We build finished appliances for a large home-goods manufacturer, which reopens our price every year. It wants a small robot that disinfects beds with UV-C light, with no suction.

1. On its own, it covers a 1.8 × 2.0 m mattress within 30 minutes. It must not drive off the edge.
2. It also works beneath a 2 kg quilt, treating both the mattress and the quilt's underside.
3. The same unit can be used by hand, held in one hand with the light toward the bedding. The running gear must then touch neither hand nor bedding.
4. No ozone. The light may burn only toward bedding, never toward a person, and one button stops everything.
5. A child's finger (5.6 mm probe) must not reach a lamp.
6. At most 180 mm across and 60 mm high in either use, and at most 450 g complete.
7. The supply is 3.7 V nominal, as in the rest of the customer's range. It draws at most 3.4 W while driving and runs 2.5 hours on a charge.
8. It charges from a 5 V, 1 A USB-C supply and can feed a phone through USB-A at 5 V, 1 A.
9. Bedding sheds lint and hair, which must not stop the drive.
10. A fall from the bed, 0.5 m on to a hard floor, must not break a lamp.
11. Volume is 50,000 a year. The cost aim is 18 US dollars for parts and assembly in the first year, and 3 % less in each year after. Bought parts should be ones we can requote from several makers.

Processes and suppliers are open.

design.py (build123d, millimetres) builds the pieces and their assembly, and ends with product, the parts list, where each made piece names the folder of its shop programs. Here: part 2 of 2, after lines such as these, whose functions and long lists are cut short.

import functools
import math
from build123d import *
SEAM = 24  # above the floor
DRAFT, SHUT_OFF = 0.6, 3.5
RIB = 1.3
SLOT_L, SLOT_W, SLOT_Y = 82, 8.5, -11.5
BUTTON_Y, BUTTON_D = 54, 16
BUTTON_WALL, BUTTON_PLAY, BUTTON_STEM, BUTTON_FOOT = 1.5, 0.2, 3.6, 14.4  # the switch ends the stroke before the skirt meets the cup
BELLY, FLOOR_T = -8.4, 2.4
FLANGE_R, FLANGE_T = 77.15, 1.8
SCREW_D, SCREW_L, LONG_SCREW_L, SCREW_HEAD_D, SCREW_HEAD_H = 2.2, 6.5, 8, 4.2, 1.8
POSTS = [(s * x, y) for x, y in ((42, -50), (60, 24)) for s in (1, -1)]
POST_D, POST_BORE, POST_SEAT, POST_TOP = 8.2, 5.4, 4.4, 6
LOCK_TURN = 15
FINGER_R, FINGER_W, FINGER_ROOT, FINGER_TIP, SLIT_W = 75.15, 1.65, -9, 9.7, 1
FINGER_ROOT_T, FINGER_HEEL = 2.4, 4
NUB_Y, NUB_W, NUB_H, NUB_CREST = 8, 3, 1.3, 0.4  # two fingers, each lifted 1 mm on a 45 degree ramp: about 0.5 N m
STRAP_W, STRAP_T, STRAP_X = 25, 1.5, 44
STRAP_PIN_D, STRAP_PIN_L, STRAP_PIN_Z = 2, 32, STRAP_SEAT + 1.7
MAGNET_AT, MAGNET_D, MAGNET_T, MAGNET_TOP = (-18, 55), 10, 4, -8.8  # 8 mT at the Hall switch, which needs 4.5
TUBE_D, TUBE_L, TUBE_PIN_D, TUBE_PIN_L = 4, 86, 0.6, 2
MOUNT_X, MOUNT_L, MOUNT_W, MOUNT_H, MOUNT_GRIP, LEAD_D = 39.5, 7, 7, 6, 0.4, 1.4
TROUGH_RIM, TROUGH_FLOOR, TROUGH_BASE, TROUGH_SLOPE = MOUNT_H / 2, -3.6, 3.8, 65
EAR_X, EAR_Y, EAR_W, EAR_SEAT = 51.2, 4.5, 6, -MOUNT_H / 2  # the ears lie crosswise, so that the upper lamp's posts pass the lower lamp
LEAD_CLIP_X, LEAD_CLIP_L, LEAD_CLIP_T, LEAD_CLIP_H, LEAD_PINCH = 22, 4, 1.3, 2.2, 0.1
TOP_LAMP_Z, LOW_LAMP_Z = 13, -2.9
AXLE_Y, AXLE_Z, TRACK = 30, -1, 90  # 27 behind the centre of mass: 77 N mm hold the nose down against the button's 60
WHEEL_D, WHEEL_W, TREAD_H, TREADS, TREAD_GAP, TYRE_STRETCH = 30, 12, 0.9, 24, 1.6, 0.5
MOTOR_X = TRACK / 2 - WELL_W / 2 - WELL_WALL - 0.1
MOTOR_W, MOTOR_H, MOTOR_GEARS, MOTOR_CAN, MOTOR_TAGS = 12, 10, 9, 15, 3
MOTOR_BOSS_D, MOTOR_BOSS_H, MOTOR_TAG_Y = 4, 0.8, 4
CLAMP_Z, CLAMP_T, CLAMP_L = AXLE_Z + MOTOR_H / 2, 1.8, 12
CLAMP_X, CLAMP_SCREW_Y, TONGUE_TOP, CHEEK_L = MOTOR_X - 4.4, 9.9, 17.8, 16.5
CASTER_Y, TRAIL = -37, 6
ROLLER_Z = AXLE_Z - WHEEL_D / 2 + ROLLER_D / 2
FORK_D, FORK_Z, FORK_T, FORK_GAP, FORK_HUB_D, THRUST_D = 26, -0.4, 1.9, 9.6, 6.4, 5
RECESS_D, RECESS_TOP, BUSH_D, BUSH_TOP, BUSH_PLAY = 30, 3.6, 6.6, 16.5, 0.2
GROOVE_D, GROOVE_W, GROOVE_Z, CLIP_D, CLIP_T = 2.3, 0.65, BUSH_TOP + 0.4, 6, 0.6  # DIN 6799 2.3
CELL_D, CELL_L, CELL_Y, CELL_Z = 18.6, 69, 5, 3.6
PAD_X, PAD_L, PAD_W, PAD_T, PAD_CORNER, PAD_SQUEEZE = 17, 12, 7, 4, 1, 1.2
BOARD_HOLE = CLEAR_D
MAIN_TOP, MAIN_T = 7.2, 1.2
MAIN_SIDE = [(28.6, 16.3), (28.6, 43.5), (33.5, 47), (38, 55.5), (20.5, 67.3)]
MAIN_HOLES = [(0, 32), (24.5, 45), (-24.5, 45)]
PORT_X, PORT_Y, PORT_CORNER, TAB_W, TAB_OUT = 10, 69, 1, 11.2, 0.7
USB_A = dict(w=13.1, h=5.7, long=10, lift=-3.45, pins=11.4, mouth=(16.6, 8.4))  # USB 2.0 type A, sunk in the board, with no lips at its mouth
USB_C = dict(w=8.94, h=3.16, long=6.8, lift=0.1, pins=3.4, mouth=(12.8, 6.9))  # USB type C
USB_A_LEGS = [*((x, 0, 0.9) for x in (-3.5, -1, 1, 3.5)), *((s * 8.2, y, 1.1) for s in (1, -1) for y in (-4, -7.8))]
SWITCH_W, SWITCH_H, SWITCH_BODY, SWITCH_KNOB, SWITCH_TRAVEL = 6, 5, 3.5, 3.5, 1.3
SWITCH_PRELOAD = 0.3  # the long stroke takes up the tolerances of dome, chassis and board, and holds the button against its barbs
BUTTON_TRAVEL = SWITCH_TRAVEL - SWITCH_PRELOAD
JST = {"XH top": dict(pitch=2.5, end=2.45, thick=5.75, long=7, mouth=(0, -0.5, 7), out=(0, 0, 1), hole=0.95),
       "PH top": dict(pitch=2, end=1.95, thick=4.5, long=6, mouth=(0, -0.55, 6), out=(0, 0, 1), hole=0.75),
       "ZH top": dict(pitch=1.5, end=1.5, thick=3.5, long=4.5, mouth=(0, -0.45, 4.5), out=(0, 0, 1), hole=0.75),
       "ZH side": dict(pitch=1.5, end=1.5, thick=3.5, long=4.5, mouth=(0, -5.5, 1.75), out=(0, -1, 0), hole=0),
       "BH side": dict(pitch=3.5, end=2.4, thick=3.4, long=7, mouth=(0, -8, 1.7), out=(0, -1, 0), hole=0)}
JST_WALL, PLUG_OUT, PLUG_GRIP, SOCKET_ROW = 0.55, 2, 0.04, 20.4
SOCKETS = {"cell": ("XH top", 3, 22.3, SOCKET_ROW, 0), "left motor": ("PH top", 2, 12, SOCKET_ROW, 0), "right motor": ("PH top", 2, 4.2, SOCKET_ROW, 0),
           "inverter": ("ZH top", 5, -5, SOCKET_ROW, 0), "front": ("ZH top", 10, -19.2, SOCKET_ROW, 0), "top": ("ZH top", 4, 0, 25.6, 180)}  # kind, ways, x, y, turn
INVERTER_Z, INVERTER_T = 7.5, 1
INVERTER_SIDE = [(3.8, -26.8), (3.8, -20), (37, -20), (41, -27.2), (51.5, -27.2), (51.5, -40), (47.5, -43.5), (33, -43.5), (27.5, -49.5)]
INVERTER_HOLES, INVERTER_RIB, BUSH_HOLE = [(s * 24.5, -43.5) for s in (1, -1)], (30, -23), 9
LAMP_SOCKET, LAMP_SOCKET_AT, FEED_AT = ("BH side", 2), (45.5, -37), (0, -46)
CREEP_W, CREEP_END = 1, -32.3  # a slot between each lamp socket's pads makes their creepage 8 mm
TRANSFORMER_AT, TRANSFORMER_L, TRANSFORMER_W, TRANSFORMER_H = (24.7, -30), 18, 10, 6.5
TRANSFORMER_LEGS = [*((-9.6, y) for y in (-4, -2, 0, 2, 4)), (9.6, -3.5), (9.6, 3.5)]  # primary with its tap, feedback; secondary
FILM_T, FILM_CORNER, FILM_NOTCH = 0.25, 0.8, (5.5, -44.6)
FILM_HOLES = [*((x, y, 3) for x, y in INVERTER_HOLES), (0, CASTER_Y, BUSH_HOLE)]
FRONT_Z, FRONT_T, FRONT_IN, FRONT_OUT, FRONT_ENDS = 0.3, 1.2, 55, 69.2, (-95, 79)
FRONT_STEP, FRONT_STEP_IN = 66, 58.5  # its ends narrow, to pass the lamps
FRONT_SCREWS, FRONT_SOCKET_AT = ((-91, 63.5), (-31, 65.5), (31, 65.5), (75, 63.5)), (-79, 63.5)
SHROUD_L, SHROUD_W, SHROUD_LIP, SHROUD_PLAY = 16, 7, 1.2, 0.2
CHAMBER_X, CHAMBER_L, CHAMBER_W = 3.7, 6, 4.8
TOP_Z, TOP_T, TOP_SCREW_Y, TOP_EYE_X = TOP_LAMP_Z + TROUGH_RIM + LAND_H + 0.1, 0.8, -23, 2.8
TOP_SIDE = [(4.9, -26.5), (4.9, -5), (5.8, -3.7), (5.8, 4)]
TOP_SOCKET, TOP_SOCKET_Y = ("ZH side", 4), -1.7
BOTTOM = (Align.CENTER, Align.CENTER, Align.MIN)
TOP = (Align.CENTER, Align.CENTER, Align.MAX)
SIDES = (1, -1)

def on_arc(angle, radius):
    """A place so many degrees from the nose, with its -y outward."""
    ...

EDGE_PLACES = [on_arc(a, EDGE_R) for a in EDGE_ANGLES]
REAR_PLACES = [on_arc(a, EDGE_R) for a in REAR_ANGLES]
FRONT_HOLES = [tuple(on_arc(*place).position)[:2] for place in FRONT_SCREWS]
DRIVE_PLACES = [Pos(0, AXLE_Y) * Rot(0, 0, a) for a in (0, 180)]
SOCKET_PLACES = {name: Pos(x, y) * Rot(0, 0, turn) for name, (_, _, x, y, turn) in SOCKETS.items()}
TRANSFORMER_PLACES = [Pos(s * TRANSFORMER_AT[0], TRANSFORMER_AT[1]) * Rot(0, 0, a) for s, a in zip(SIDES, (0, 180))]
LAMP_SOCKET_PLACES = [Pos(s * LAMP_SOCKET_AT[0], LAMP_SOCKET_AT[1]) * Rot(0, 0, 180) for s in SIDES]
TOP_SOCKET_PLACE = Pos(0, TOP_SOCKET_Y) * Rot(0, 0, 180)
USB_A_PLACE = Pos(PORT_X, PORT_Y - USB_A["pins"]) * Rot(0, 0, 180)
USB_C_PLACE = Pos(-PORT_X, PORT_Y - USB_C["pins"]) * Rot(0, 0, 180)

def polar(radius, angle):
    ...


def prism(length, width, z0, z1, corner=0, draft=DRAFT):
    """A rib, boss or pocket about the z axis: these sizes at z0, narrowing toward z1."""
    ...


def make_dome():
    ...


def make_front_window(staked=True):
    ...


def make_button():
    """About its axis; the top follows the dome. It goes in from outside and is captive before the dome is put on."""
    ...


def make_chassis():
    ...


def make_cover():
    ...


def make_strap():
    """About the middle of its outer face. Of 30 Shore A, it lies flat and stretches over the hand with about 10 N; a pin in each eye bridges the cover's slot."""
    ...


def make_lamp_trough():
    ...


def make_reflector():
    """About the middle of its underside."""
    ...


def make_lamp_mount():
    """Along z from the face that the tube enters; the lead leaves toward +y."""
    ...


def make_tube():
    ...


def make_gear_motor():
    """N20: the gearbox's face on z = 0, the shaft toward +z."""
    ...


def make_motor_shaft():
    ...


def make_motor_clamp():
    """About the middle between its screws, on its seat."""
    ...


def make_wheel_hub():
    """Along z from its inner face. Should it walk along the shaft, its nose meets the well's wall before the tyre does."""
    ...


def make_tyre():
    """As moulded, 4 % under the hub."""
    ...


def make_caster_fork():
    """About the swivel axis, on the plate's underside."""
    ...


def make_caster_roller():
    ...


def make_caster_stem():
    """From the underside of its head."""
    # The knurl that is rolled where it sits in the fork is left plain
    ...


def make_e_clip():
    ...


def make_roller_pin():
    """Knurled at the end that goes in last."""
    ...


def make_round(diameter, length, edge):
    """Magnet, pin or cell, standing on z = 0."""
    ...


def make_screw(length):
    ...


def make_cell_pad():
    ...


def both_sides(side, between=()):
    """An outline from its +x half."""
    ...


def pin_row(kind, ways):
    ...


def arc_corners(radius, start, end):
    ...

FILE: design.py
def post_notch(x, y):
    """Where the front board's outer edge goes round a post."""
    angle, half, deep = math.degrees(math.atan2(x, -y)), POST_D / 2 + 0.7, math.hypot(x, y) - POST_D / 2 - 0.7
    corners = ((-half, FRONT_OUT - 0.2), (-half, deep + 2.5), (2.5 - half, deep), (half - 2.5, deep), (half, deep + 2.5), (half, FRONT_OUT - 0.2))
    return angle, [tuple((on_arc(angle, radius) * Pos(across, 0)).position)[:2] for across, radius in corners]


def front_outline():
    (right, right_notch), (left, left_notch), clear = post_notch(*POSTS[0]), post_notch(*POSTS[1]), 7
    first, last = FRONT_ENDS
    return [*arc_corners(FRONT_OUT, first, left - clear), *left_notch, *arc_corners(FRONT_OUT, left + clear, right - clear), *right_notch, *arc_corners(FRONT_OUT, right + clear, last),
            *arc_corners(FRONT_STEP_IN, last, FRONT_STEP + 4), *arc_corners(FRONT_IN, FRONT_STEP, -FRONT_STEP), *arc_corners(FRONT_STEP_IN, -FRONT_STEP - 4, first)]


MAIN_REAR, INVERTER_FRONT = MAIN_SIDE[-1][1], INVERTER_SIDE[6][1]
MAIN_BAY = [(PORT_X + s * (USB_A["w"] / 2 + 0.25), y) for s in SIDES for y in (MAIN_REAR, PORT_Y - USB_A["long"] - 0.2)[::s]]  # the USB-A socket lies in it
MAIN_TAB = [(s * (TAB_W / 2 + TAB_OUT - out) - PORT_X, MAIN_REAR + out) for s in SIDES for out in (0, TAB_OUT)[::s]]  # under the USB-C socket
MAIN_OUTLINE = both_sides(MAIN_SIDE, MAIN_BAY + MAIN_TAB)
CREEP_SLOT = [(LAMP_SOCKET_AT[0] + s * CREEP_W / 2, y) for s in SIDES for y in (INVERTER_FRONT, CREEP_END)[::s]]
INVERTER_OUTLINE = both_sides([*INVERTER_SIDE[:7], *CREEP_SLOT, *INVERTER_SIDE[7:]])
FILM_OUTLINE = both_sides([*INVERTER_SIDE, (FILM_NOTCH[0], INVERTER_SIDE[-1][1]), FILM_NOTCH])  # notched for the feed socket's pins
FRONT_OUTLINE = front_outline()
TOP_OUTLINE = both_sides(TOP_SIDE)


def flat_piece(outline, thickness, holes, corner=0):
    """A bare board, or the film."""
    with BuildPart() as sheet:
        with BuildSketch() as sketch:
            Polygon(*outline, align=None)
            if corner:
                fillet(sketch.vertices(), corner)
            for x, y, diameter in holes:
                with Locations((x, y)):
                    Circle(diameter / 2, mode=Mode.SUBTRACT)
        extrude(amount=thickness, dir=(0, 0, 1))
    return sheet.part


def screw_holes(spots):
    return [(x, y, BOARD_HOLE) for x, y in spots]


def pin_holes(place, kind, ways):
    return [(*tuple((place * Pos(x, 0)).position)[:2], JST[kind]["hole"]) for x in pin_row(kind, ways)]


def make_film():
    return flat_piece(FILM_OUTLINE, FILM_T, FILM_HOLES, FILM_CORNER)


def make_main_board():
    pins = [hole for name, place in SOCKET_PLACES.items() for hole in pin_holes(place, *SOCKETS[name][:2])]
    pins += [(*tuple((USB_A_PLACE * Pos(x, y)).position)[:2], diameter) for x, y, diameter in USB_A_LEGS]
    return flat_piece(MAIN_OUTLINE, MAIN_T, screw_holes(MAIN_HOLES) + pins)


def make_inverter_board():
    return flat_piece(INVERTER_OUTLINE, INVERTER_T, [*screw_holes(INVERTER_HOLES), (0, CASTER_Y, BUSH_HOLE), *pin_holes(Pos(*FEED_AT), *SOCKETS["inverter"][:2])])


def make_front_board():
    return flat_piece(FRONT_OUTLINE, FRONT_T, screw_holes(FRONT_HOLES) + pin_holes(on_arc(*FRONT_SOCKET_AT), *SOCKETS["front"][:2]))


def make_top_board():
    return flat_piece(TOP_OUTLINE, TOP_T, screw_holes([(0, TOP_SCREW_Y)]))


def make_sensor_shroud(board=FRONT_Z):
    """About the middle of the face that shows; it reaches up to its board."""
    high = board - BELLY - SHROUD_PLAY
    lean = 2 * (high - FLOOR_T) * math.tan(math.radians(DRAFT))
    with BuildPart() as shroud:
        add(prism(SHROUD_L, SHROUD_W, FLOOR_T, 0, 1.5))
        add(prism(SHROUD_L + 2 * SHROUD_LIP, SHROUD_W + 2 * SHROUD_LIP, FLOOR_T, FLOOR_T + SHROUD_LIP, 2, 0))
        add(prism(SHROUD_L + lean, SHROUD_W + lean, FLOOR_T, high, 1.5))
        with Locations(*[(s * CHAMBER_X, 0) for s in SIDES]):
            add(prism(CHAMBER_L, CHAMBER_W, high, 0, 1), mode=Mode.SUBTRACT)
    return shroud.part


def make_rear_shroud():
    return make_sensor_shroud(MAIN_TOP - MAIN_T)


def mouth(kind):
    return Plane(JST[kind]["mouth"], x_dir=(1, 0, 0), z_dir=JST[kind]["out"])


def make_socket(kind, ways):
    """JST XH, PH, ZH or BH header, about the middle of its pins, on the board."""
    size = JST[kind]
    wide = (ways - 1) * size["pitch"] + 2 * size["end"]
    with BuildPart() as socket:
        with Locations(mouth(kind)):
            Box(wide, size["thick"], size["long"], align=TOP)
            Box(wide - 2 * JST_WALL, size["thick"] - 2 * JST_WALL, size["long"] - 1.8, align=TOP, mode=Mode.SUBTRACT)
            with Locations((0, size["thick"] / 2)):
                Box(1.4, 2, size["long"] - 1.8, align=TOP, mode=Mode.SUBTRACT)  # keyway
        with Locations(*[(x, 0) for x in pin_row(kind, ways)]):
            if size["hole"]:
                Box(0.45, 0.45, MAIN_T + 1.2, align=TOP)
            else:  # surface mount
                Box(0.6, 2.2, 0.3, align=BOTTOM)
    return socket.part


def make_plug(kind, ways):
    """JST housing, about the mouth of its header."""
    size = JST[kind]
    wide, long = (ways - 1) * size["pitch"] + 2 * size["end"], size["long"] - 1.8 + PLUG_OUT
    with BuildPart() as plug:
        with Locations((0, 0, PLUG_OUT)):
            Box(wide - 2 * JST_WALL + PLUG_GRIP, size["thick"] - 2 * JST_WALL + PLUG_GRIP, long, align=TOP)
            Box(wide, size["thick"] - 2 * JST_WALL + PLUG_GRIP, 0.8, align=TOP)  # grip
            with Locations((0, size["thick"] / 2 - JST_WALL)):
                Box(1.3, 0.9, long, align=TOP)  # key
    return plug.part


def make_usb_socket(usb, corner, legs=()):
    """On the board, its mouth toward -y."""
    face = Plane((0, -usb["pins"], usb["lift"] + usb["h"] / 2), x_dir=(1, 0, 0), z_dir=(0, 1, 0))
    with BuildPart() as socket:
        with BuildSketch(face):
            RectangleRounded(usb["w"], usb["h"], corner)
        extrude(amount=usb["long"])
        with BuildSketch(face):
            RectangleRounded(usb["w"] - 0.6, usb["h"] - 0.6, corner - 0.3)
            with Locations((0, -1.1 if legs else 0)):
                Rectangle(usb["w"] - 2.2, 1.8 if legs else 0.7, mode=Mode.SUBTRACT)  # tongue
        extrude(amount=min(usb["long"] - 0.6, 8.8), mode=Mode.SUBTRACT)
        if not legs:
            with Locations((0, usb["long"] / 2 - usb["pins"] + 1)):
                Box(usb["w"] - 3.4, usb["long"] - 2.4, usb["lift"] + 0.1, align=BOTTOM)
        for x, y, _ in legs:  # contacts reach back over the board, and the shell's tabs sideways; each bends down into its hole
            reach = (math.copysign(usb["w"] / 2 - 0.1, x), y) if y else (x, usb["long"] - usb["pins"] - 0.1)
            with Locations(((x + reach[0]) / 2, (y + reach[1]) / 2)):
                Box(abs(x - reach[0]) + 0.4, abs(y - reach[1]) + 0.5, 0.3, align=BOTTOM)
            with Locations((x, y)):
                Box(0.4, 0.5, MAIN_T + 1, align=TOP)
    return socket.part


def make_transformer():
    """The secondary's end is toward +x."""
    with BuildPart() as transformer:
        with Locations((0, 0, 0.6)):
            Box(TRANSFORMER_L - 2, TRANSFORMER_W, TRANSFORMER_H - 1.6, align=BOTTOM)  # ferrite frame
            Box(TRANSFORMER_L - 5, TRANSFORMER_W - 3, TRANSFORMER_H - 0.6, align=BOTTOM)  # windings
        with GridLocations(TRANSFORMER_L - 2, 0, 2, 1):
            Box(2, TRANSFORMER_W, 2, align=BOTTOM)
        with Locations(*TRANSFORMER_LEGS):
            Box(1.6, 0.6, 0.3, align=BOTTOM)
    return transformer.part


def make_switch():
    with BuildPart() as switch:
        Box(SWITCH_W, SWITCH_W, SWITCH_BODY, align=BOTTOM)
        with Locations((0, 0, SWITCH_BODY)):
            Cylinder(SWITCH_KNOB / 2 + 0.1, 2 * (0.8 + SWITCH_TRAVEL), mode=Mode.SUBTRACT)
        with GridLocations(7.4, 4.5, 2, 2):
            Box(1.6, 0.7, 0.3, align=BOTTOM)
    return switch.part


def make_switch_plunger():
    with BuildPart() as plunger:
        with Locations((0, 0, SWITCH_H)):
            Cylinder(SWITCH_KNOB / 2, SWITCH_H - SWITCH_BODY + 0.8, align=TOP)
    return plunger.part


if __name__ == "__main__":
    home, over = Pos(0, 0, SEAM), Rot(0, 180, 0)
    lamps = [home * Pos(0, SLOT_Y, TOP_LAMP_Z) * Rot(0, 0, 180), home * Pos(0, SLOT_Y, LOW_LAMP_Z) * Rot(180, 0, 0)]
    drives = [home * place for place in DRIVE_PLACES]
    axles = [place * Pos(0, 0, AXLE_Z) * Location(Plane.YZ) for place in drives]
    wheels = [place * Pos(0, 0, (TRACK - WHEEL_W) / 2) for place in axles]
    main, inverter, front, top = (home * Pos(0, 0, z) for z in (MAIN_TOP, INVERTER_Z + FILM_T + INVERTER_T, FRONT_Z + FRONT_T, TOP_Z + TOP_T))  # the boards' upper faces
    cell = home * Pos(0, CELL_Y, CELL_Z)
    roller = home * Pos(0, CASTER_Y + TRAIL, ROLLER_Z) * Rot(0, 90, 0)
    switch = home * Pos(0, BUTTON_Y, MAIN_TOP)
    headers = {**{name: (main * place, *SOCKETS[name][:2]) for name, place in SOCKET_PLACES.items()},
               "inverter end": (inverter * Pos(*FEED_AT), *SOCKETS["inverter"][:2]), "front end": (front * on_arc(*FRONT_SOCKET_AT), *SOCKETS["front"][:2]),
               "top end": (top * TOP_SOCKET_PLACE, *TOP_SOCKET), **{f"lamp {n}": (inverter * place, *LAMP_SOCKET) for n, place in enumerate(LAMP_SOCKET_PLACES, 1)}}
    socket = {name: place * make_socket(kind, ways) for name, (place, kind, ways) in headers.items()}
    plug = {name: place * Location(mouth(kind)) * make_plug(kind, ways) for name, (place, kind, ways) in headers.items()}
    trough, reflector, mount, tube = make_lamp_trough(), make_reflector(), make_lamp_mount(), make_tube()
    screw, long_screw, strap_pin, pad = make_screw(SCREW_L), make_screw(LONG_SCREW_L), make_round(STRAP_PIN_D, STRAP_PIN_L, 0.2), make_cell_pad()
    motor, shaft, clamp, hub, tyre = make_gear_motor(), make_motor_shaft(), make_motor_clamp(), make_wheel_hub(), make_tyre()
    shroud, rear_shroud, transformer = make_sensor_shroud(), make_rear_shroud(), make_transformer()
    assembly = Compound(children=[
        home * make_chassis(),  # Chassis-1
        home * make_dome(),  # Dome-1
        home * make_front_window(),  # Front window-1
        home * Pos(0, BUTTON_Y) * make_button(),  # Button-1
        home * make_cover(),  # Cover-1
        Location() * make_strap(),  # Hand strap-1
        *[home * Pos(s * STRAP_X, STRAP_PIN_L / 2, STRAP_PIN_Z) * Rot(90, 0, 0) * strap_pin for s in SIDES],  # Strap pin
        home * Pos(*MAGNET_AT, MAGNET_TOP - MAGNET_T) * make_round(MAGNET_D, MAGNET_T, 0.15),  # Cover magnet-1
        *[place * trough for place in lamps],  # Lamp trough
        *[place * Pos(0, 0, TROUGH_FLOOR) * reflector for place in lamps],  # Reflector
        *[place * tube for place in lamps],  # UV-C tube
        *[place * Pos(s * MOUNT_X, 0) * Rot(0, s * 90, 0) * mount for place in lamps for s in SIDES],  # Lamp mount
        *[lamps[0] * Pos(s * EAR_X, s * EAR_Y, EAR_SEAT) * screw for s in SIDES],  # Lamp screw
        *[lamps[1] * Pos(s * EAR_X, s * EAR_Y, EAR_SEAT - RIB) * over * screw for s in SIDES],  # Lamp screw
        *[place * Pos(0, 0, MOTOR_X) * motor for place in axles],  # Gear motor
        *[place * Pos(0, 0, MOTOR_X) * shaft for place in axles],  # Motor shaft
        *[place * hub for place in wheels],  # Wheel hub
        *[place * tyre for place in wheels],  # Tyre
        *[place * Pos(CLAMP_X, 0, CLAMP_Z) * clamp for place in drives],  # Motor clamp
        *[place * Pos(CLAMP_X, s * CLAMP_SCREW_Y, CLAMP_Z + CLAMP_T) * long_screw for place in drives for s in SIDES],  # Clamp screw
        home * Pos(0, CASTER_Y, FORK_Z) * make_caster_fork(),  # Caster fork-1
        home * Pos(0, CASTER_Y, FORK_Z) * make_caster_stem(),  # Caster stem-1
        home * Pos(0, CASTER_Y, GROOVE_Z) * make_e_clip(),  # E-clip-1
        roller * make_caster_roller(),  # Caster roller-1
        roller * make_roller_pin(),  # Roller pin-1
        cell * Pos(-CELL_L / 2, 0) * Rot(0, 90, 0) * make_round(CELL_D, CELL_L, 0.5),  # Battery-1
        *[cell * Pos(s * CELL_L / 2, 0) * Rot(0, s * 90, 0) * pad for s in SIDES],  # Cell pad
        *[cell * Pos(s * PAD_X, 0, CELL_D / 2) * pad for s in SIDES],  # Cell pad
        main * Pos(0, 0, -MAIN_T) * make_main_board(),  # Main board-1
        main * USB_A_PLACE * make_usb_socket(USB_A, 0.6, USB_A_LEGS),  # USB-A socket-1
        main * USB_C_PLACE * make_usb_socket(USB_C, 1.4),  # USB-C socket-1
        switch * make_switch(),  # Tactile switch-1
        switch * Pos(0, 0, -SWITCH_PRELOAD) * make_switch_plunger(),  # Switch plunger-1
        socket["cell"],  # Supply socket-1
        plug["cell"],  # Supply plug-1
        *[socket[name] for name in ("left motor", "right motor")],  # Drive socket
        *[plug[name] for name in ("left motor", "right motor")],  # Drive plug
        *[socket[name] for name in ("inverter", "inverter end")],  # Inverter socket
        *[plug[name] for name in ("inverter", "inverter end")],  # Inverter plug
        *[socket[name] for name in ("front", "front end")],  # Front socket
        *[plug[name] for name in ("front", "front end")],  # Front plug
        socket["top"],  # Top socket-1
        socket["top end"],  # Top board socket-1
        *[plug[name] for name in ("top", "top end")],  # Top plug
        *[socket[name] for name in ("lamp 1", "lamp 2")],  # Lamp socket
        *[plug[name] for name in ("lamp 1", "lamp 2")],  # Lamp plug
        home * Pos(0, 0, INVERTER_Z) * make_film(),  # Insulating film-1
        inverter * Pos(0, 0, -INVERTER_T) * make_inverter_board(),  # Inverter board-1
        *[inverter * place * transformer for place in TRANSFORMER_PLACES],  # Lamp transformer
        home * Pos(0, 0, FRONT_Z) * make_front_board(),  # Front board-1
        home * Pos(0, 0, TOP_Z) * make_top_board(),  # Top board-1
        *[home * place * Pos(0, 0, BELLY) * shroud for place in EDGE_PLACES],  # Sensor shroud
        *[home * place * Pos(0, 0, BELLY) * rear_shroud for place in REAR_PLACES],  # Rear shroud
        *[front * Pos(x, y) * screw for x, y in FRONT_HOLES],  # Board screw
        *[main * Pos(x, y) * screw for x, y in MAIN_HOLES],  # Board screw
        *[inverter * Pos(x, y) * screw for x, y in INVERTER_HOLES],  # Board screw
        top * Pos(0, TOP_SCREW_Y) * screw,  # Board screw-10
        *[home * Pos(x, y, POST_SEAT) * over * long_screw for x, y in POSTS],  # Dome screw
    ])

    def at(x, y, z, place=home):
        return list((place * Pos(x, y, z)).position)

    def names(piece, *numbers):
        return [f"{piece}-{n}" for n in numbers]

    def put(copies, way, travel):
        return {"put": [copies] if isinstance(copies, str) else copies, "from": way, "travel": travel}

    def made(folder, material, finish, **more):
        return {"folder": folder, "material": material, "finish": finish, **more}

    def bought(name, material, finish, grams):
        return {"bought": name, "material": material, "finish": finish, "grams": grams}

    def corners(root, tip, s):
        low, high = ([s * v for v in corner] for corner in (root, tip)[::s])
        return [[*low, -NUB_H - 0.1], [*high, FINGER_ROOT_T + 0.1]]

    def lamp_steps(n, way):
        mounts = names("Lamp mount", 2 * n - 1, 2 * n)
        return {"group": f"lamp {n}", "steps": [
            {"put": [f"Lamp trough-{n}"]}, put(f"Reflector-{n}", [0, 0, way], 10),
            {"group": f"tube {n}", "steps": [{"put": [f"UV-C tube-{n}"]}, put(mounts[0], [-way, 0, 0], 8), put(mounts[1], [way, 0, 0], 8)]},
            put(f"@tube {n}", [0, 0, way], 10)]}

    def drive_steps(n, way):
        return {"group": f"drive {n}", "steps": [
            {"put": [f"Gear motor-{n}", f"Motor shaft-{n}"]}, put(f"Wheel hub-{n}", [way, 0, 0], 10), put(f"Tyre-{n}", [way, 0, 0], 14)]}

    def board_steps(board):
        return {"group": board, "steps": [{"put": [f"{board}-1"]}, put(SOLDERED[board], UP, 10),
                                          *([put(["Tactile switch-1", "Switch plunger-1"], UP, 10)] if board == "Main board" else [])]}

    UP, DOWN, AHEAD, BACK = [0, 0, 1], [0, 0, -1], [0, -1, 0], [0, 1, 0]
    DETENTS = (("left detent", 1), ("right detent", -1))
    WHITE, NATURAL = "#e9edf5 plastic", "#f0ead6 plastic"
    MOTOR = "micro metal gear motor N20, 3 V, 60 rpm"
    SWITCH = "tactile switch 6 x 6 x 5 with rubber dome, 1.3 mm stroke, surface mount, 2.5 N"
    LINKS = {"Supply": ("B3B-XH-A", "XHP-3", 3), "Drive": ("B2B-PH-K", "PHR-2", 2), "Inverter": ("B5B-ZR", "ZHR-5", 1), "Front": ("B10B-ZR", "ZHR-10", 1),
             "Top": ("B4B-ZR", "ZHR-4", 1)}  # header, plug, amperes
    MATES = [("Supply plug-1", "Supply socket-1"), ("Top plug-1", "Top socket-1"), ("Top plug-2", "Top board socket-1"),
             *((f"{name} plug-{n}", f"{name} socket-{n}") for name in ("Drive", "Inverter", "Front", "Lamp") for n in (1, 2))]
    SOLDERED = {"Main board": [*(f"{name} socket-1" for name in (*LINKS, "USB-A", "USB-C")), "Drive socket-2"],
                "Inverter board": ["Inverter socket-2", *names("Lamp transformer", 1, 2), *names("Lamp socket", 1, 2)],
                "Front board": ["Front socket-2"], "Top board": ["Top board socket-1"]}

    def spot(place, x=0, y=0, z=0):
        return (home.inverse() * place * Pos(x, y, z)).position

    def contact(name, way):
        place, kind, ways = headers[name]
        return spot(place * Location(mouth(kind)), pin_row(kind, ways)[way], 0, PLUG_OUT)

    def lead(diameter, finish, leaves, points, arrives):
        """A cable inside the body, through points given from the seam."""
        points = [Vector(p) for p in points]
        ways = [Vector(leaves), *((b - a).normalized() + (c - b).normalized() for a, b, c in zip(points, points[1:], points[2:])), Vector(arrives)]
        return {"d": diameter, "finish": finish, "through": [["body", at(*p), list(way.normalized())] for p, way in zip(points, ways)]}

    def ribbon(name, diameter, stations, arrives):
        """A flat cable from the main board, core by core; each station is its middle and the direction across it."""
        cores = SOCKETS[name][1]
        return [lead(diameter, "grey plastic" if k else "red plastic", UP,
                     [contact(name, k), *(Vector(middle) + polar(diameter + 0.2, across) * (k - (cores - 1) / 2) for middle, across in stations), contact(f"{name} end", k)], arrives)
                for k in range(cores)]

    def cell_lead(way, colour):
        end, start = contact("cell", way), polar(CELL_D / 2, 55)
        return lead(1.3, colour, (0, start.X, start.Y), [(end.X, CELL_Y + start.X, CELL_Z + start.Y), (end.X, 13, 16.4), (end.X, 16.8, 19.6), end], DOWN)

    def motor_lead(name, s, tag, way, between):
        """Under the main board, and up between its edge and the cell."""
        end = contact(name, way)
        return lead(0.9, "red plastic" if tag > 0 else "black plastic", (-s, 0, 0),
                    [(s * TAG_X, AXLE_Y + tag * MOTOR_TAG_Y, AXLE_Z), *between, (end.X, 15.4, 5.8), (end.X, 15.2, 13.5), (end.X, 17.6, 17.6), end], DOWN)

    def lamp_lead(n, end, between, way):
        """From one end of a tube to one way of that tube's plug."""
        pin = spot(lamps[n - 1]) + (end * (TUBE_L / 2 + TUBE_PIN_L + 0.1), 0, 0)
        return lead(LEAD_D, "white rubber", AHEAD, [pin, pin + (0, -5, 0), *between, contact(f"lamp {n}", way)], AHEAD)

    def lead_clips(n, way):
        return [spot(lamps[n - 1], 0, 0, TROUGH_FLOOR - RIB - LEAD_D / 2 - 0.05) + (way * x, 0, 0) for x in (-LEAD_CLIP_X - 6, -LEAD_CLIP_X - 3, LEAD_CLIP_X + 3, LEAD_CLIP_X + 6)]

    TAG_X = MOTOR_X - MOTOR_GEARS - MOTOR_CAN - MOTOR_TAGS
    # Rails: USB-C 5 V, 1 A, to the charger. Cell 3.7 V, by three leads (plus, thermistor, minus) and a 3 A plug to a 3 A fuse on the main board.
    # The cell feeds the DRV8847 (two motors, pulsed down to 3 V and held to 0.5 A each), a 3 V regulator that is always on (controller, Hall switch, accelerometer: 30 uA at rest),
    # a switched one (infrared pairs) and the 5 V boost converter, which feeds the lamps (limited to 0.8 A) or the USB-A socket (1 A, limited to 1.15), never both: 2.6 A from a flat cell at worst.
    # Lamps: a switch and a fuse each, a five-core cable to the inverter, and from each channel's plug two 3 kV silicone leads to its own tube; the hot lead is the short one.
    # Sensors: a ten-core cable to the front board (three pairs look ahead, three down), a four-core one to the top board (one pair looks up); two pairs look down from the main board.
    # Stop: bridges, lamps and sensors have power only while a timer runs, which the controller must kick ten times a second and which the button clears by itself.
    # Gates, not firmware, let the dome's lamp burn only face down or with the cover off, and the lower lamp only upright with the cover off.
    # The firmware is left out. It is to stop all on the button, on a lost surface under the lamp that burns (top pair or edge pairs), on a tube that doesn't strike and on a hot board,
    # to light the dome's lamp on the bed only while bedding lies on it, and to back off when a motor's current rises or the accelerometer feels no motion. No brakes, encoders or fans.
    cables = [
        *[cell_lead(way, colour) for way, colour in enumerate(("red plastic", "yellow plastic", "black plastic"))],
        motor_lead("left motor", 1, -1, 0, [(7.2, 24.6, -0.6), (9, 20.6, 0.6), (10.8, 17, 2.6)]),
        motor_lead("left motor", 1, 1, 1, [(5.8, 32.6, 0.6), (6, 27.5, 2.6), (10.6, 22.6, 3), (12.9, 17.4, 3.2)]),
        motor_lead("right motor", -1, -1, 0, [(-5.6, 25, -0.6), (0, 21.4, 0.6), (3, 17, 2.6)]),
        motor_lead("right motor", -1, 1, 1, [(-5.6, 32.6, 0.6), (-4, 27.5, 2), (2.4, 23.4, 2.8), (5.1, 17.4, 3.2)]),
        *ribbon("inverter", 0.8, [(p, 0) for p in ((-5.5, 16, 17), (-7.5, 6, 14.6), (-7.5, -2.5, 12.3), (-7.5, -6.5, 7.6), (-7.5, -12, 5.1), (-7.5, -17.5, 8.6), (-7.5, -23, 12),
                                                    (-7.5, -34, 14.5), (-4, -42, 18))], DOWN),
        *ribbon("front", 0.7, [((-21, 16, 17.2), -25), ((-29, 11.8, 16.6), -55), ((-36, 6.5, 15), -68), ((-47, 4, 14), -70), ((-56, -2, 12.7), -55)], DOWN),
        *ribbon("top", 0.7, [((0, 23.6, 18.6), 180), ((0, 16, 20.5), 180)], AHEAD),
        lamp_lead(1, 1, [(44.5, -21.5, 11.7)], 1),
        lamp_lead(1, -1, [(-42, -19.8, 12.6), (-36, -16.6, 8), *lead_clips(1, 1), (36, -12.6, 6.8), (44, -16, 6.8), (47.6, -22, 9.2)], 0),
        lamp_lead(2, -1, [(-44.6, -21, 1), (-44, -22.3, 6.5)], 0),
        lamp_lead(2, 1, [(42, -19.6, -2), (36, -16.2, 2), *lead_clips(2, -1), (-36, -12.4, 3.6), (-43, -15, 4.6), (-47.8, -21.6, 7.6)], 1),
    ]

    product = {
        "name": "UV-C bed sterilising robot",
        "yearly": 50000,
        "pieces": {
            "Chassis": made("chassis", "PC-ABS", WHITE),
            "Dome": made("dome", "PC-ABS", WHITE),
            "Front window": made("front_window", "PC", "#0b0b0d plastic", set=True),  # smoked: it passes infrared and the red indicator
            "Button": made("button", "ABS", WHITE),
            "Cover": made("cover", "PC-ABS", WHITE),
            "Hand strap": made("hand_strap", "silicone", "grey rubber"),
            "Lamp trough": made("lamp_trough", "PC V0", WHITE),
            "Reflector": made("reflector", "aluminium 1050-H14", "polished aluminium"),
            "Lamp mount": made("lamp_mount", "silicone", "white rubber"),
            "Motor clamp": made("motor_clamp", "ABS", "black plastic"),
            "Wheel hub": made("wheel_hub", "acetal (POM)", "white plastic"),
            "Tyre": made("tyre", "silicone", "black rubber"),
            "Caster fork": made("caster_fork", "acetal (POM)", "white plastic"),
            "Caster roller": made("caster_roller", "PA6", "grey plastic"),
            "Caster stem": made("caster_stem", "cold-heading steel C10C", "zinc steel"),
            "Sensor shroud": made("sensor_shroud", "ABS", "black plastic"),
            "Rear shroud": made("rear_shroud", "ABS", "black plastic"),
            "Cell pad": made("cell_pad", "foam", "black foam"),
            "Insulating film": made("insulating_film", "PET", "white plastic"),
            "Main board": made("main_board", "FR4", "green plastic"),
            "Inverter board": made("inverter_board", "FR4", "green plastic"),
            "Front board": made("front_board", "FR4", "black plastic"),
            "Top board": made("top_board", "FR4", "white plastic"),
            "UV-C tube": bought("cold-cathode UV-C lamp 4 x 86, ozone-free quartz, 253.7 nm, 1 W, in a shrunk FEP sleeve 0.2 thick", "glass", "clear", 2),  # fused quartz
            "Gear motor": bought(MOTOR, "steel", "zinc steel", 8.5),
            "Motor shaft": bought(MOTOR, "steel", "steel", 1.5),
            "Battery": bought("lithium-ion cell 18650, 3.7 V, 2.6 Ah, with protection, 10 k thermistor and leads", "steel", "blue plastic", 48),
            "Lamp transformer": bought("cold-cathode leakage transformer, 5 V to 1100 V, 2 W, surface mount", "ferrite", "dark grey plastic", 3.5),
            "USB-A socket": bought("USB-A socket, mid-mount, 10 long, flat mouth without lips, 1.5 A", "steel", "steel", 1.4),
            "USB-C socket": bought("USB-C socket, 6 pin, power only, 3 A", "steel", "steel", 0.6),
            "Tactile switch": bought(SWITCH, "pa6", "black plastic", 0.25),
            "Switch plunger": bought(SWITCH, "pom", "grey plastic", 0.03),
            **{f"{name} socket": bought(f"JST header {header}, {amperes} A", "pa6", NATURAL, 0.3) for name, (header, _, amperes) in LINKS.items()},
            **{f"{name} plug": bought(f"JST plug {housing} with crimp contacts, {amperes} A", "pa6", NATURAL, 0.2) for name, (_, housing, amperes) in LINKS.items()},
            "Top board socket": bought("JST header S4B-ZR-SM4A, 1 A", "pa6", NATURAL, 0.3),
            "Lamp socket": bought("JST header SM02B-BHSS-1, 1400 V", "pa6", NATURAL, 0.3),
            "Lamp plug": bought("JST plug BHSR-02VS-1 with crimp contacts, 1400 V", "pa6", NATURAL, 0.2),
            "Cover magnet": {"bought": f"MAGNET {MAGNET_D}x{MAGNET_T}"},
            "Strap pin": {"bought": f"ISO2338 {STRAP_PIN_D}x{STRAP_PIN_L}"},
            "E-clip": {"bought": f"DIN6799 {GROOVE_D}"},
            "Roller pin": bought("knurled pin 2 x 14 for plastics, straight knurl at one end", "steel", "steel", 0.35),
            **{f"{name} screw": {"bought": f"TAPPING {SCREW_D}x{length}"} for name, length in (("Lamp", SCREW_L), ("Board", SCREW_L), ("Clamp", LONG_SCREW_L), ("Dome", LONG_SCREW_L))},
        },
        "bodies": {
            "body": ["Chassis-1", "Dome-1"],
            "left wheel": ["Motor shaft-1", "Wheel hub-1", "Tyre-1"],
            "right wheel": ["Motor shaft-2", "Wheel hub-2", "Tyre-2"],
            "caster": ["Caster fork-1", "Caster stem-1", "E-clip-1", "Roller pin-1"],
            "roller": ["Caster roller-1"],
            "cover": ["Cover-1", "Hand strap-1", "Strap pin-1", "Strap pin-2", "Cover magnet-1"],
            "button": ["Button-1"],
            "plunger": ["Switch plunger-1"],
        },

        "joins": [
            ["Front window-1", "Dome-1", "stake"],
            ["Button-1", "Dome-1", "snap"],
            ["Cover magnet-1", "Cover-1", "glue"],
            *[[pad, "Battery-1", "glue"] for pad in names("Cell pad", 1, 2, 3, 4)],  # the foam is self-adhesive
            ["Caster stem-1", "Caster fork-1", "press"],
            ["Roller pin-1", "Caster fork-1", "press"],
            *[[f"Wheel hub-{n}", f"Motor shaft-{n}", "press"] for n in (1, 2)],
            *[[f"Tyre-{n}", f"Wheel hub-{n}", "press"] for n in (1, 2)],  # stretched over the ridge
            *[[f"Lamp mount-{n}", f"UV-C tube-{(n + 1) // 2}", "press"] for n in (1, 2, 3, 4)],  # stretched on by hand
            *[[f"Strap pin-{n}", "Hand strap-1", "press"] for n in (1, 2)],
            ["Tactile switch-1", "Main board-1", "solder"],
            *[[copy, f"{board}-1", "solder"] for board, copies in SOLDERED.items() for copy in copies],
            *[[*pair, "press"] for pair in MATES],  # friction locks that pull out by hand
        ],
        "joints": [
            *[{"name": name, "type": "hinge", "on": "body", "moves": name, "at": at(s * TRACK / 2, AXLE_Y, AXLE_Z), "axis": [1, 0, 0]} for name, s in (("left wheel", 1), ("right wheel", -1))],
            {"name": "caster swivel", "type": "hinge", "on": "body", "moves": "caster", "at": at(0, CASTER_Y, RECESS_TOP), "axis": UP},
            {"name": "caster roller", "type": "hinge", "on": "caster", "moves": "roller", "at": at(0, 0, 0, roller), "axis": [1, 0, 0]},
            # A bayonet: it slides only when turned, and is free after the lugs' height; the chassis's fingers hold the turn
            {"name": "cover", "type": "turn-slide", "on": "body", "moves": "cover", "at": at(0, 0, 0), "axis": DOWN, "range": {"turn": [0, LOCK_TURN], "slide": [0, 30]},
             "after": {"cover.turn": LOCK_TURN}, "comes_out": True, "lifted": True, "holds_by": ["Chassis-1", "Cover-1"]},
            {"name": "button", "type": "slide", "on": "body", "moves": "button", "at": at(0, BUTTON_Y, BUTTON_FOOT), "axis": DOWN, "range": [0, BUTTON_TRAVEL]},
            {"name": "plunger", "type": "slide", "on": "body", "moves": "plunger", "at": at(0, 0, SWITCH_H - SWITCH_PRELOAD, switch), "axis": DOWN, "range": [0, BUTTON_TRAVEL]},
        ],
        "limbs": [{"name": name, "of": "Chassis-1", "box": corners((FINGER_R - 0.8, FINGER_ROOT), (FLANGE_R, FINGER_TIP + SLIT_W / 2), s),
                   "at": at(s * FINGER_R, s * FINGER_ROOT, FINGER_ROOT_T / 2), "axis": [s, 0, 0], "range": [0, 3.8]} for name, s in DETENTS],
        "followers": [{"joint": "plunger", "between": ["Switch plunger-1", "Button-1"], "toward": -1},
                      *[{"joint": name, "between": ["Chassis-1", "Cover-1"], "toward": -1} for name, _ in DETENTS]],
        # The motor stalls at 0.17 N m and 0.6 A; its bridge allows 0.5 A. The speed is that without load.
        "drives": [{"joint": name, "by": [f"Gear motor-{n}", f"Motor shaft-{n}"], "rated": 0.045, "peak": 0.14, "speed": 360} for name, n in (("left wheel", 1), ("right wheel", 2))],
        "rolls": {"along": AHEAD, "wheels": [["left wheel", "Tyre-1"], ["right wheel", "Tyre-2"], ["caster roller", "Caster roller-1"]]},
        "cables": cables,
        "order": [
            {"put": ["Chassis-1"]},
            {"group": "caster", "steps": [{"put": ["Caster fork-1"]}, put("Caster stem-1", DOWN, 28), put("Caster roller-1", DOWN, 14), put("Roller pin-1", [1, 0, 0], 15)]},
            put("@caster", DOWN, 30), put("E-clip-1", [-1, 0, 0], 6),
            lamp_steps(2, -1), put("@lamp 2", UP, 30), put(names("Lamp screw", 3, 4), UP, 20),
            drive_steps(1, 1), put("@drive 1", UP, 40), drive_steps(2, -1), put("@drive 2", UP, 40),
            put(names("Motor clamp", 1, 2), UP, 20), put(names("Clamp screw", 1, 2, 3, 4), UP, 20),
            put(names("Sensor shroud", 1, 2, 3) + names("Rear shroud", 1, 2), UP, 20),
            board_steps("Front board"), put("@Front board", UP, 20), put(names("Board screw", 1, 2, 3, 4), UP, 20),
            board_steps("Main board"), put("@Main board", UP, 20), put(names("Board screw", 5, 6, 7), UP, 20), put(names("Drive plug", 1, 2), UP, 10),
            put("Insulating film-1", UP, 15), board_steps("Inverter board"), put("@Inverter board", UP, 15), put(names("Board screw", 8, 9), UP, 20),
            {"group": "cell", "steps": [{"put": ["Battery-1"]}, put("Cell pad-1", [1, 0, 0], 6), put("Cell pad-2", [-1, 0, 0], 6), put(names("Cell pad", 3, 4), UP, 6)]},
            put("@cell", UP, 25), put(names("Inverter plug", 1, 2) + names("Front plug", 1, 2), UP, 10), put(names("Lamp plug", 1, 2), BACK, 6),
            lamp_steps(1, 1), put("@lamp 1", UP, 20), put(names("Lamp screw", 1, 2), UP, 20),
            board_steps("Top board"), put("@Top board", UP, 10), put("Board screw-10", UP, 20), put("Top plug-2", BACK, 6), put("Top plug-1", UP, 10),
            put("Supply plug-1", UP, 10),  # the cell last: the open chassis is now a whole robot, and is tried before it is shut
            {"group": "dome", "steps": [{"put": ["Dome-1"]}, put("Front window-1", AHEAD, 22), put("Button-1", UP, 14)]},
            put("@dome", UP, 30), put(names("Dome screw", 1, 2, 3, 4), DOWN, 22),
            # The strap's empty eyes are drawn through their slots, pinned, and let back into their seats
            {"group": "cover", "steps": [{"put": ["Cover-1"]}, put("Cover magnet-1", UP, 12), put(names("Strap pin", 1, 2), UP, 10), {"put": ["Hand strap-1"], "in_place": "threaded"}]},
            {**put("@cover", DOWN, 25), "turn": {"at": at(0, 0, 0), "axis": DOWN, "angle": LOCK_TURN}},
        ],
        "show": [{"move": {"cover.turn": LOCK_TURN}, "seconds": 0.7}, {"move": {"cover.slide": 30}, "seconds": 0.8},
                 {"move": {"button": BUTTON_TRAVEL}, "seconds": 0.2}, {"move": {"button": 0}, "light": True, "seconds": 0.3},
                 {"move": {"roll": 190}, "seconds": 2, "steady": True}, {"move": {"caster swivel": 180, "roll": 140}, "seconds": 1},
                 {"move": {"caster swivel": 360, "roll": 240}, "seconds": 1.3}],
        "spec": {"size": [160, 160, 50], "grams": 400, "volts": 3.7, "watts": 3.4, "run_hours": 2.5},
    }
